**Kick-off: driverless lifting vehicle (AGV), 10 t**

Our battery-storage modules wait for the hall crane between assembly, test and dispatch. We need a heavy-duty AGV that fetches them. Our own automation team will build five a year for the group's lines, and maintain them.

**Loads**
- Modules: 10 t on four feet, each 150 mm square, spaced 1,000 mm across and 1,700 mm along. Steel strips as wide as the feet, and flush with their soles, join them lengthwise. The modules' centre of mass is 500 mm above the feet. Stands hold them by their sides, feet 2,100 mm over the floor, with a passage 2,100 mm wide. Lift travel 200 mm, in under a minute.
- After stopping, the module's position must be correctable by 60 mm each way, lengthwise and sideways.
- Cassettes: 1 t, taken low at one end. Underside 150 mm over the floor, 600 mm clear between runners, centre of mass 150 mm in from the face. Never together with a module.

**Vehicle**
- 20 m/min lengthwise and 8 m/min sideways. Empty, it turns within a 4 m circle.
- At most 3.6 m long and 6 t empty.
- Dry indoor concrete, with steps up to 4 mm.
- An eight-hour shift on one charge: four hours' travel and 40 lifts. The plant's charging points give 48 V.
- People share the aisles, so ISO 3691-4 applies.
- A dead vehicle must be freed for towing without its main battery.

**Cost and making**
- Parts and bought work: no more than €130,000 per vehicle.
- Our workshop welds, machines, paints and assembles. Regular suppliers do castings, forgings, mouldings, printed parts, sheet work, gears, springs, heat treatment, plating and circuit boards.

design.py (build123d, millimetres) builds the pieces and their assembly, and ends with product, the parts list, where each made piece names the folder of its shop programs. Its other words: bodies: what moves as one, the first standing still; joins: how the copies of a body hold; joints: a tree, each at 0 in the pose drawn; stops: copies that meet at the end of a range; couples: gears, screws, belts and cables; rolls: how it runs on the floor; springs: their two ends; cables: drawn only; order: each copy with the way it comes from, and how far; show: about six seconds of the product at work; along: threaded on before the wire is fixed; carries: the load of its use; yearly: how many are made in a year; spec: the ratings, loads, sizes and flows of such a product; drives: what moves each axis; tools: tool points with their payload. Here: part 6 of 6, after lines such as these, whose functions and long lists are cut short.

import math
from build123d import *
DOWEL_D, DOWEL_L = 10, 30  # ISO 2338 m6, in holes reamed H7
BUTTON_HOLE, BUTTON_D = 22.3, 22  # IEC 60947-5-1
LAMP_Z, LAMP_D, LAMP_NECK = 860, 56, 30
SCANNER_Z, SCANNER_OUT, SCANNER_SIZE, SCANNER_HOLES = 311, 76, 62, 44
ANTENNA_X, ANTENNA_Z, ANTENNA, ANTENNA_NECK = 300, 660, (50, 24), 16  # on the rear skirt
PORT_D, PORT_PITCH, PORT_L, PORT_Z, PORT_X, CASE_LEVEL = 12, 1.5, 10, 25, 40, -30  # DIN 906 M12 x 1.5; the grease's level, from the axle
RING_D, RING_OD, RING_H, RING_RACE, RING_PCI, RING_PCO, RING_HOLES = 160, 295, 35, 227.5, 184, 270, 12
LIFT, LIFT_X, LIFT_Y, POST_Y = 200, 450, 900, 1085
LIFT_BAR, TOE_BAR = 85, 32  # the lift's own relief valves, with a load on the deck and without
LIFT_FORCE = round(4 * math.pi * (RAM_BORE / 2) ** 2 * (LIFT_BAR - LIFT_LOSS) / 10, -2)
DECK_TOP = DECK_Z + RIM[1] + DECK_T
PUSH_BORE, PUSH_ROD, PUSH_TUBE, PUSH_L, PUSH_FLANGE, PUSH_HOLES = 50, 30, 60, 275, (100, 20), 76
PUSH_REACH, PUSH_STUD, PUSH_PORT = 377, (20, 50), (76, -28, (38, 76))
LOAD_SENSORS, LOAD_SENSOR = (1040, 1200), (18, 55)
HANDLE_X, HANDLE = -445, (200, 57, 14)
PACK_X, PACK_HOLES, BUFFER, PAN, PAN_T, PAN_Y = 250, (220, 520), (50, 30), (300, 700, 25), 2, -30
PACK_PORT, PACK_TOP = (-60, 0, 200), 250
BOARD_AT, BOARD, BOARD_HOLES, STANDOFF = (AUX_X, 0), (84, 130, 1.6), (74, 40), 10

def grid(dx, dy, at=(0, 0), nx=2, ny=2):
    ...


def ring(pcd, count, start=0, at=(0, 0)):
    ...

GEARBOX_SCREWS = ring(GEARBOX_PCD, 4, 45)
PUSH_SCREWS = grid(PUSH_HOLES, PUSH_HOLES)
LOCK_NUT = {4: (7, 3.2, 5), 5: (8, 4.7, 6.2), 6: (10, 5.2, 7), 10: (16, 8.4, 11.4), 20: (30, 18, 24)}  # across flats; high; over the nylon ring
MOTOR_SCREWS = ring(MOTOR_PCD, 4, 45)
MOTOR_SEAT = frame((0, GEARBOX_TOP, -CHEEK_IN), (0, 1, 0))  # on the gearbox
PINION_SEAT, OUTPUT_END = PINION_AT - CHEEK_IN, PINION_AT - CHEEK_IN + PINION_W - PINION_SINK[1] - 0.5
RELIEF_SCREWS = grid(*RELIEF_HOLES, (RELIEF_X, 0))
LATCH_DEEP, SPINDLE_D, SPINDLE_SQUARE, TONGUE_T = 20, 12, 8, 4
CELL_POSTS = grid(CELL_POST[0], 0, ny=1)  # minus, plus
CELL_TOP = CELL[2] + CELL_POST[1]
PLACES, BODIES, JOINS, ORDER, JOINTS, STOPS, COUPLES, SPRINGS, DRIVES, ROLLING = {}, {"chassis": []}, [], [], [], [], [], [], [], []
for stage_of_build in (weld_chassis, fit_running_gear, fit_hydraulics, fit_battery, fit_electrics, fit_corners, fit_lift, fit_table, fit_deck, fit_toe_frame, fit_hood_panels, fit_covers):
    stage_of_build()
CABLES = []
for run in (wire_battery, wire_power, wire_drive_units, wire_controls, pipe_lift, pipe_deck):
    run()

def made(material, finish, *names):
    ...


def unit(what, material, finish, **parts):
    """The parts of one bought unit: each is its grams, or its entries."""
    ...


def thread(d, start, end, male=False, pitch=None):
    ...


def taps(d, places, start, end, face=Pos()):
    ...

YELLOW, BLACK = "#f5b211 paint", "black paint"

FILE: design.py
# Cap screws are 12.9, the others 10.9. Those without a lock nut or a spring washer are set with medium thread locker.
SCREW_KINDS = {"Cap screw": ("ISO4762", "blackened steel"), "Hex bolt": ("ISO4017", "zinc steel"), "Button screw": ("ISO7380", "zinc steel"), "Cover screw": ("ISO7380", YELLOW), "Sunk screw": ("ISO10642", "blackened steel")}
SCREWS = {name: {"bought": f"{standard} {name.split()[-1]}", "finish": finish} for name in PLACES for kind, (standard, finish) in SCREW_KINDS.items() if name.startswith(kind)}
NECK = [thread(BUTTON_D, (0, 0, -0.5), (0, 0, -13), True, 1.5)]
PORT_THREAD = [thread(PORT_D, (0, 0, 0), (0, 0, -PORT_L), True, PORT_PITCH)]

product = {
    "name": "Heavy-duty lifting AGV, 10 t",
    "yearly": 5,
    "pieces": {
        **made("structural steel S355", YELLOW, "Long beam", "Base cross beam", "Top cross beam", "End beam", "End tie", "Column", "Castor arm", "Castor pad", "Bay floor", "Tray catch", "Lift plate",
               "Jack post", "Jack pad", "Tray keeper", "Service shelf", "Spring sleeve", "Sleeve flange",
               "Guide tube", "Guide flange", "Lift pad", "Hood long beam", "Hood end beam", "Hood cross beam", "Hood outrigger", "Mast", "Mast foot", "Frame pad",
               "Slide box", "Slide end", "Slide cap", "Slide base", "Roof base", "Table tie", "Table nose", "Nose doubler", "Nose rib", "Nose heel", "Nose bracket", "Nose gusset", "Roof bracket", "Roof gusset", "Rod lug",
               "Deck end", "Deck side", "Deck corner", "Deck beam", "Deck joist", "Deck arm", "Deck plate",
               "Frame rail", "Frame stile", "Frame bar", "Middle bar", "Loop post", "Loop head", "Toe arm", "Toe plate", "Toe skid", "Mounting plate"),
        **made("mild steel S235", YELLOW, "Skirt rib", "Socket rib", "Ledge", "Collector shelf", "Front skirt", "Rear skirt", "Door side", "Hatch sill", "Door sill",
               "Hatch", "Battery cover", "Door", "Side rail", "Hood upright", "Rear rail", "Front rail", "Roof", "Hood front", "Hood rear", "End panel", "Middle panel", "Table girder", "Girder web", "Loom hanger",
               "Corner plate", "Hose tab"),
        **made("mild steel S235", BLACK, "Side guard", "End guard", "Scanner bracket", "Battery tray", "Plug rest", "Loom saddle"),
        **made("mild steel S235", "#2b3340 paint", "Control recess"),
        **made("mild steel S235", "#5c6875 paint", "Bezel"),
        **made("structural steel S355", BLACK, "Bogie cheek", "Bogie end", "Axle", "Yoke plate", "Yoke leg", "Yoke web", "Carrier", "Pin socket"),
        **made("mild steel S235", "zinc steel", "Roller block", "Encoder plate", "Steering gear", "Loom bridge", "Loom post", "Case back", "Peg keeper"),
        **made("structural steel S355", "zinc steel", "Rod keeper", "Slide shoe"),
        **made("steel C45", "blackened steel", "Wheel hub", "Ring seat", "End washer", "Pin keeper", "Post flange", "Stop collar", "Roller axle"),
        **made("case-hardening steel 16MnCr5", "blackened steel", "Wheel gear", "Pinion"),
        **made("alloy steel 42CrMo4", "blackened steel", "Rocker pin", "Steering peg", "Thrust seat"),
        **made("hardened shaft steel", "chrome", "Guide post", "Spring pin"),
        **made("phosphor bronze", "bronze", "Guide liner", "Slide gib", "Free gib"),
        **made("spring steel", "blue paint", "Spring"),
        **made("brass C360", "brass", "Encoder pinion"),
        **made("aluminium 6061-T6", "aluminium", "Gear case"),
        **made("PA12", "#d8141e plastic", "Stop cup"),
        **made("galvanised steel DX51D", "zinc steel", "Backplate"),
        **made("aluminium 5052-H32", "aluminium", "Drive plate"),
        **made("copper", "copper", "Battery link"),
        **made("FR4", "green plastic", "Brake board"),
        **made("stainless steel 304", "stainless steel", "Gib shim"),
        **SCREWS,
        **{f"Lock nut M{d}": {"bought": f"ISO10511 M{d}"} for d in LOCK_NUT},
        "Set screw": {"bought": "ISO4026 M4x8"}, "Washer M20": {"bought": "ISO7089 M20"}, "Washer M16": {"bought": "ISO7089 M16"}, "Washer M10": {"bought": "ISO7089 M10"},
        "Dowel": {"bought": f"ISO2338 {DOWEL_D}x{DOWEL_L}"},
        **unit("taper screw plug DIN906 M12x1.5, steel, hexagon socket 6", "mild steel S235", "blackened steel", Screw_plug={"grams": 7, "threads": PORT_THREAD}),
        **unit("breather plug M12 x 1.5, with sintered filter", "brass", "brass", Breather={"grams": 30, "threads": PORT_THREAD}),
        **unit("twin hose clamp DIN 3015-3 for 14, with cover plate", "PP", "black plastic", Hose_clamp=55),
        **unit("split cable frame 110 x 28 x 14, with strain relief inserts 20, 9 and 6", "PA6-GF30", "black plastic", Cable_frame=45),
        **unit("large washer ISO 7093 M12, 13 x 37 x 3", "steel", "zinc steel", Large_washer=22),
        **unit("shim rings DIN 988, 35 x 45, a pack of about 1", "steel", "steel", Bearing_shim=5),
        **unit("shim rings DIN 988, 40 x 50, a pack of about 1", "steel", "steel", Rocker_shim=6),
        **unit("spacer sleeve 9 x 20 x 16", "steel", "zinc steel", Tray_spacer=31),
        **unit("grease nipple DIN 71412 A, M6", "steel", "zinc steel", Grease_nipple={"grams": 4, "threads": [thread(6, (0, 0, 0), (0, 0, -5.5), True)]}),
        **unit("conical spring washer DIN 6796 M8, 8.4 x 18 x 2", "steel", "zinc steel", Contact_washer=3),
        **unit("thrust washer 22 x 70 x 4, bronze-filled PTFE, friction 0.08 greased", "PTFE", "#4a5548 plastic", Slide_lining=43),
        **unit("hexagon standoff M3 x 10, male and female", "brass", "brass", Standoff={"grams": 2, "threads": [thread(3, (0, 0, 0), (0, 0, -6), True), thread(3, (0, 0, STANDOFF), (0, 0, 3))]}),
        **unit("taper roller bearing 30210, 50 x 90 x 21.75", "bearing steel 100Cr6", "ground steel", Bearing_cup=178, Bearing_cone=362),
        **unit("rotary shaft seal 65 x 90 x 10, nbr", "rubber NBR", "black rubber", Hub_seal=45),
        **unit("end cap seal 90 x 10, nbr on steel", "rubber NBR", "black rubber", Hub_cap=60),
        **unit("rotary shaft seal 180 x 210 x 15, nbr", "rubber NBR", "black rubber", Case_seal=190),
        **unit("bolt-on polyurethane drive tyre 280 x 120 on a steel rim, centre 120, six holes on 150, 3000 kg", "steel with a polyurethane tread", "#3a2c26 plastic", Tyre=11900),
        **unit("right-angle planetary gearbox 120, 16:1, 260 N m, 520 N m peak, splined shaft DIN 5480 W32 x 1.25 x 24", "steel", "steel",
               Gearbox_case={"grams": 9500, "finish": "#e2451c paint", "threads": taps(10, GEARBOX_SCREWS, 0, -18) + taps(8, MOTOR_SCREWS, 0, -18, MOTOR_SEAT)},
               Gearbox_output={"grams": 1800, "threads": taps(12, [(0, 0)], OUTPUT_END, OUTPUT_END - 28)}, Gearbox_input=700),
        **unit("servo motor 130, 48 V 3 kW, 14.33 N m at 2000 rpm, with 24 V brake 8 N m and encoder, IP65", "steel", BLACK, Motor_stator=8500, Motor_rotor={"grams": 3800, "finish": "steel"}, Motor_brake=2400, Motor_encoder=400),
        **unit("flanged composite bush 40 x 44 x 26, flange 53", "mild steel strip with sintered bronze and PTFE lining", "tin-plated steel", Rocker_bush=62),
        **unit("wrapped composite bush 60 x 65 x 40", "mild steel strip with sintered bronze and PTFE lining", "tin-plated steel", Pin_bush=148),
        **unit("bolted crossed roller bearing 160 x 295 x 35, static 173 kN", "bearing steel", "ground steel", Slewing_outer_ring=6546,
               Slewing_inner_ring={"grams": 4854, "threads": taps(10, ring(RING_PCI, RING_HOLES), RING_H, 0)}),
        **unit("absolute multi-turn encoder 58, square flange, 24 V, CANopen", "aluminium", "aluminium", Encoder_body=300, Encoder_shaft={"grams": 45, "material": "stainless steel"}),
        **unit("sprung swivel castor, four polyurethane wheels 200 x 50, 4500 kg; disc springs, 8 kN preload, 3 kN/mm, 15 travel", "steel", BLACK, Castor_plate=11000, Castor_fork=8500,
               Castor_rocker=6500, Castor_spring={"grams": 1400, "material": "spring steel", "finish": "blackened steel"}, Castor_wheel={"grams": 5000, "material": "cast iron with a polyurethane tread", "finish": "#2a2220 plastic"}),
        **unit("guide roller 125 x 50 on two ball bearings, polyurethane tread, 500 kg", "cast iron", "black rubber", Roller=1542, Roller_bearings={"grams": 246, "material": "bearing steel", "finish": "steel"}),
        **unit("hydraulic cylinder 80/55 x 210, foot flange, with holding valve, 160 bar", "steel", BLACK, Lift_barrel=14500, Lift_rod={"grams": 9000, "finish": "chrome"}),
        **unit("hydraulic cylinder 50/30 x 160, rear flange, with check and cross-port relief valves and 24 V position sensor, 160 bar", "steel", BLACK,
               Shift_barrel={"grams": 5200, "threads": taps(12, PUSH_SCREWS, 0, PUSH_FLANGE[1])},
               Shift_elbow={"grams": 90, "finish": "zinc steel"}, Shift_rod={"grams": 2000, "finish": "chrome", "threads": [thread(PUSH_STUD[0], (0, 0, PUSH_REACH), (0, 0, PUSH_REACH + PUSH_STUD[1]), True)]}),
        **unit("hydraulic power pack 48 V 2 kW, 6 l/min, 120 bar, 15 l tank, with start contactor, relief valve, pressure sensor, a 24 V lift valve and two pressure-compensated proportional valves 0 to 1.2 l/min", "steel", "dark grey paint",
               Power_pack={"grams": 38000, "threads": taps(6, RELIEF_SCREWS, PACK_TOP, PACK_TOP - 14)}),
        **unit(f"valve block with two sealed relief valves, {LIFT_BAR} and {TOE_BAR} bar, and a normally open 24 V poppet valve ahead of the lower", "aluminium", "aluminium", Lift_relief=1400),
        **unit("gear flow divider, four sections, each with a relief valve 130 bar to the tank and a make-up check valve, with return manifold", "cast iron", "blue paint", Flow_divider=12000),
        **unit("hydraulic service block with return filter, filling and test couplings, level gauge and hand pump", "aluminium", "aluminium", Service_block=6000),
        **unit("drip tray 300 x 700 x 25", "galvanised steel", "zinc steel", Drip_tray=4000),
        **unit("energy chain 25 x 125 inside, radius 100, 615 long, with end flanges and strain reliefs", "pa6", "black plastic", Chain_fixed_end=120, Chain_moving_end=120),
        **unit("rubber buffer mount 50 x 30 M10, stud 28 mm and tapped hole", "rubber NR", "black rubber", Buffer={"grams": 130, "threads": [thread(10, (0, 0, 0), (0, 0, -28), True), thread(10, (0, 0, BUFFER[1]), (0, 0, BUFFER[1] - 12))]}),
        **unit("rubber grommet 60, for 5 mm plate", "rubber EPDM", "black rubber", Roof_grommet=20),
        **unit("rubber grommet 70, for 23 mm plate", "rubber EPDM", "black rubber", Hose_grommet=35),
        **unit("rubber grommet 120, for 24 mm plate", "rubber EPDM", "black rubber", Ring_grommet=60),
        **unit("rubber grommet 200, for 23 mm plate", "rubber EPDM", "black rubber", Loom_grommet=95),
        **unit("rubber edge trim for 3 mm sheet, 1450 long", "rubber EPDM", "black rubber", Loom_edging=75),
        **unit("rubber grommet 80, for 8 mm plate", "rubber EPDM", "black rubber", Rib_grommet=30),
        **unit("rubber grommet 16, for 9 mm plate", "rubber EPDM", "black rubber", Lead_grommet=4),
        **unit("rubber grommet 40, for 5 mm plate", "rubber EPDM", "black rubber", Ledge_grommet=10),
        **unit("safety edge 30 x 14, wedge profile, self-adhesive, 2460 long, 24 V, two channels", "rubber EPDM", "black rubber", Side_edge=520),
        **unit("safety edge 30 x 14, wedge profile, self-adhesive, with four corners, 24 V, two channels", "rubber EPDM", "black rubber", End_edge=390),
        **unit("safety strip 80 x 6, sensitive to its edges, self-adhesive, made to outline, 24 V, two channels", "rubber EPDM", "black rubber", Toe_edge=1150),
        **unit("cabinet hinge 60 x 60, opens 180 degrees", "zinc", BLACK, Hinge_fixed_leaf=75, Hinge_door_leaf=60),
        **unit("quarter-turn compression latch, plate 110 x 40, cam 62, adjustable grip", "zinc", BLACK, Latch_body={"grams": 160, "threads": NECK}, Latch_spindle={"grams": 40, "threads": taps(6, [(0, 0)], 0.2 - LATCH_DEEP - TONGUE_T, 12 - LATCH_DEEP)},
               Latch_tongue={"grams": 45, "material": "steel", "finish": "zinc steel"}),
        **unit("panel nut M22 x 1.5", "brass", "steel", Panel_nut={"grams": 8, "threads": [thread(BUTTON_D, (0, 0, 0), (0, 0, 5), pitch=1.5)]}),
        **unit("panel nut M30 x 1.5", "brass", "steel", Lamp_nut={"grams": 14, "threads": [thread(LAMP_NECK, (0, 0, 0), (0, 0, 5), pitch=1.5)]}),
        **unit("lock nut M18 x 1", "brass", "steel", Sensor_nut={"grams": 8, "threads": [thread(LOAD_SENSOR[0], (0, 0, 0), (0, 0, 4), pitch=1)]}),
        **unit("panel nut M16 x 1.5", "brass", "steel", Antenna_nut={"grams": 5, "threads": [thread(ANTENNA_NECK, (0, 0, 0), (0, 0, 4), pitch=1.5)]}),
        **unit("WiFi puck antenna 50, 2.4 and 5 GHz, with coaxial lead", "ASA", "black plastic", Antenna={"grams": 70, "threads": [thread(ANTENNA_NECK, (0, 0, -0.5), (0, 0, -15), True, 1.5)]}),
        **unit("LED dome lamp 56, 24 V 2 W", "PC", "white plastic", Dome_lamp={"grams": 70, "threads": [thread(LAMP_NECK, (0, 0, -0.5), (0, 0, -20), True, 1.5)]}),
        **unit("signal lamp 22 mm, LED, 24 V, red", "PC", "red plastic", Alarm_lamp={"grams": 20, "threads": NECK}),
        **unit("push button 22 mm, momentary, 1 NO", "pa6", "black plastic", Push_button={"grams": 35, "threads": NECK}),
        **unit("key switch 22 mm, 3 positions", "pa6", "steel", Key_switch={"grams": 60, "threads": NECK}),

        **unit("rotary main switch 22 mm, 20 A", "pa6", "#26364f plastic", Main_switch={"grams": 90, "threads": NECK}),
        **unit("touch screen 7 inch, 24 V 8 W", "ABS", "black plastic", Touch_screen=650, Screen_glass={"grams": 35, "material": "glass", "finish": "#b8c4cc plastic"}),
        **unit("emergency stop button 22 mm, 40 mm head, twist release, 2 NC", "pa6", "black plastic", Stop_body={"grams": 14, "threads": NECK}, Stop_head={"grams": 14, "finish": "#8f0f18 plastic"}, Stop_contacts=28),
        **unit("safety laser scanner, 270 degrees, 24 V 4 W", "PC", "black plastic", Scanner={"grams": 250, "threads": taps(4, grid(SCANNER_HOLES, 0, ny=1), 0, 10)}),
        **unit("LiFePO4 battery module 12.8 V 400 Ah, 400 A, 800 A for 10 s, with protection board, cell taps and thermistors", "ABS", "#3f9a3a plastic", Battery_module={"grams": 42000, "threads": taps(8, CELL_POSTS, CELL_TOP, CELL_TOP - 18)}),
        **unit("battery management unit for 16 LiFePO4 cells, 48 V, with 500 A shunt and CAN", "aluminium", "dark grey paint", Battery_manager=650),
        **unit("battery connector 400 A 80 V, two poles and four signal contacts, touch-proof", "pa6", "grey plastic", Battery_socket=520, Battery_plug=560),
        **unit("insulating cover for a battery link", "rubber EPDM", "black rubber", Link_cover=90),
        **unit("insulating cover for a battery pole", "rubber EPDM", "black rubber", Pole_cover=15),
        **unit("roller track 750 x 40 x 16, fifteen rollers, 600 kg", "steel", "zinc steel", Roller_track=1800),
        **unit("bow handle 200 x 64, M8", "steel", "zinc steel", Tray_handle={"grams": 340, "threads": taps(8, grid(0, HANDLE[0], nx=1), 0, 14)}),
        **unit("servo drive 48 V, 80 A, 160 A peak, with supply current limit, safe stop 1 and safe torque off", "aluminium", "dark grey paint", Servo_drive=1700),
        **unit("covered two-pole busbar block 400 A, with branch fuses, and a second inlet for a 20 A control fuse and the precharge relay", "pa6", "grey plastic", Busbar_block=1500),
        **unit("DC contactor 400 A, 24 V coil, with mirror contact", "pa6", "black plastic", Contactor=450),
        **unit("fuse 400 A 80 V in a covered holder", "pa6", "grey plastic", Fuse=300),
        **unit("lockable battery isolator switch 400 A", "pa6", "red plastic", Isolator=350),
        **unit("voice sounder 24 V 5 W", "ABS", "black plastic", Sounder=150),
        **unit("laser distance sensor 1 m, 24 V 2 W", "aluminium", "aluminium", Lift_gauge=350),
        **unit("axial fan 120 x 120 x 38, 24 V 6 W", "PBT", "black plastic", Fan=250),
        **unit("finger guard 120 x 120", "ABS", "black plastic", Fan_guard=12),
        **unit("charging collector, two poles, 100 A", "pa6", "black plastic", Collector=700),
        **unit("inductive proximity sensor M18 x 1, flush, 24 V", "brass", "steel", Load_sensor={"grams": 45, "threads": [thread(LOAD_SENSOR[0], (0, 0, 0), (0, 0, 12 - LOAD_SENSOR[1]), True, 1)]}),
        **unit("bolt-on strain sensor 80 x 26 x 16, 250 microstrain, 24 V, 4 to 20 mA", "steel", "steel", Toe_sensor=130),
        **unit("buffer battery 24 V 3.4 Ah, sealed lead, with trickle charger and 5 A fuse", "ABS", "dark grey plastic", Release_battery=3400),
        **unit("key switch, spring return, 2 NO and 1 NC, 24 V 6 A, rail mount", "pa6", "grey plastic", Release_switch=180),
        **unit("tubular cable lug 120 mm2, M8", "copper", "tin-plated steel", Cable_lug=60),
        **unit("DIN rail 35 x 7.5, 720 long", "steel", "zinc steel", DIN_rail=250),
        **unit("PLC, 24 V 12 W, rail mount", "ABS", "dark grey plastic", PLC=550),
        **unit("safety controller, 24 V 8 W, rail mount", "ABS", "yellow plastic", Safety_controller=450),
        **unit("navigation computer, 24 V 25 W, rail mount", "aluminium", BLACK, Navigation_computer=1300),
        **unit("WiFi client radio, 24 V 5 W, rail mount", "aluminium", "grey paint", Radio=400),
        **unit("electronic fuse block 24 V, eight channels, 1 to 6 A, rail mount", "pa6", "grey plastic", Branch_fuses=200),
        **unit("DC converter 48 V to 24 V 20 A, with remote on, rail mount", "aluminium", "aluminium", Converter=1350),
        **unit("row of 134 terminal blocks, rail mount", "pa6", "grey plastic", Terminal_strip=1250),
    },
    "bodies": BODIES,
    "joins": JOINS,
    "joints": JOINTS,
    "stops": STOPS,
    "couples": COUPLES,
    "springs": SPRINGS,
    "drives": DRIVES,
    # Rails. Battery: four LiFePO4 modules, 51.2 V, 400 Ah. On its tray: 400 A fuse and isolator in the plus lead, the manager's shunt in the minus lead, and the socket.
    #   From the plug, 120 mm2 for 125 C: two contactors in series, then the busbar block. The manager gives charge, cell volts and temperatures to the PLC, by CAN.
    #   Ahead of the contactors, by the block's second inlet: the converter (11 A, fused 20 A), which the door's main switch turns on, and the drives' precharge.
    #   Behind them, each on its fuse: four servo drives (16 mm2), the pump (55 A, 16 mm2), and the collector through its own contactor (100 A, 25 mm2).
    #   A drive gives its motor 78 A, 160 A peak, and is set to take 90 A at most from the battery. Pump and travel never run together: 4 x 90 + 11 = 371 A at most.
    #   Converter, 24 V 20 A, by the branch fuses and the terminal strip: controllers and screen 2.4 A (fused 4), scanners 0.7 A (2), sensors 0.4 A (1), lamps and sounder 0.6 A (2),
    #   coils 1.5 A (3), valves 3.8 A (5), fan and the release battery's charger 0.6 A (1), brakes 3.2 A (5).
    # Each wheel motor: its servo drive, by a power and an encoder cable through the slewing ring. Each brake: one channel of the brake board, by a third cable.
    #   For towing, the key switch behind the control door, while it is held, puts the release battery straight on the four coils (3 A, 40 minutes), by the board's own inlet.
    #   That needs no controller and no main battery. Its third contact opens the stop circuit. Battery, switch and board: a cable each to the terminal strip.
    # Drives: fieldbus from the PLC, and safe stop from the safety controller, in one control cable each. Radio: two antennas outside the skirt, a coaxial lead each.
    # Steering encoders, lift gauge, two shift sensors and the pack's pressure sensor: PLC inputs, a cable each to the terminal strip.
    # The deck's four load sensors and the toe's two: inputs of the safety controller, a cable each. Its output shuts the lift's low relief stage only while the deck's see a load.
    #   At 1.25 t on the toe's middle, or as much from a rack that catches it, it cuts the lift's raising coil and the pump, whatever the deck carries.
    # Four stop buttons, four scanners, the seam's safety edges and the toe's strip: two-channel inputs of the safety controller.
    #   A scanner stops the travel on a ramp of 0.5 m/s2, and the brakes close at rest. A stop button does the same, and then drops torque, contactors and brake supply.
    #   The scanners can't see the toe or the seam: there the edge or the strip stops the lowering and lifts again. Whoever enters the toe's shadow crosses a field, and the restart then needs the key.
    #   It travels only with the deck in the middle, laden only with the lift raised, and sideways at 10 m/min.
    # Both poles and all cores of a circuit share one drawn cable, but for the heavy 48 V leads; plugs and ties aren't drawn
    # Lamps, sounder, fan, valves and charging contactor: PLC outputs. Screen, switches and buttons of the door: a cable each, looped at the hinge.
    "cables": CABLES,
    "order": ORDER,
    "rolls": {"along": [0, -1, 0], "wheels": ROLLING},
    "tools": [{"on": "Deck plate-1", "at": [0, 0, DECK_TOP], "payload_kg": 10000}],
    "carries": [{"on": ["Deck plate-1", "Deck plate-2"], "newtons": 98100}, {"on": ["Toe plate-1"], "newtons": 9810}],  # on feet of 150 square or more
    "show": [{"move": {"roll": 600}, "seconds": 1.5}, {"move": {"side shift": 60, "long shift": -60}, "seconds": 1}, {"move": {"lift": LIFT}, "seconds": 1.5},
             {"move": {"side shift": 0, "long shift": 0}, "seconds": 1}, {"move": {"roll": 0}, "seconds": 1.5},
             {"move": {"front swivel": 90, "rear swivel": 90, "lift": 0}, "seconds": 1.5}],
    "spec": {"grams": 5000000,
             "volts": 48, "size": [None, None, DECK_TOP],
             "work": [{"drive": "lift", "by": "fluid", "out": "lift", "travel": LIFT, "newtons": 98100, "rated": LIFT_FORCE}]},
}
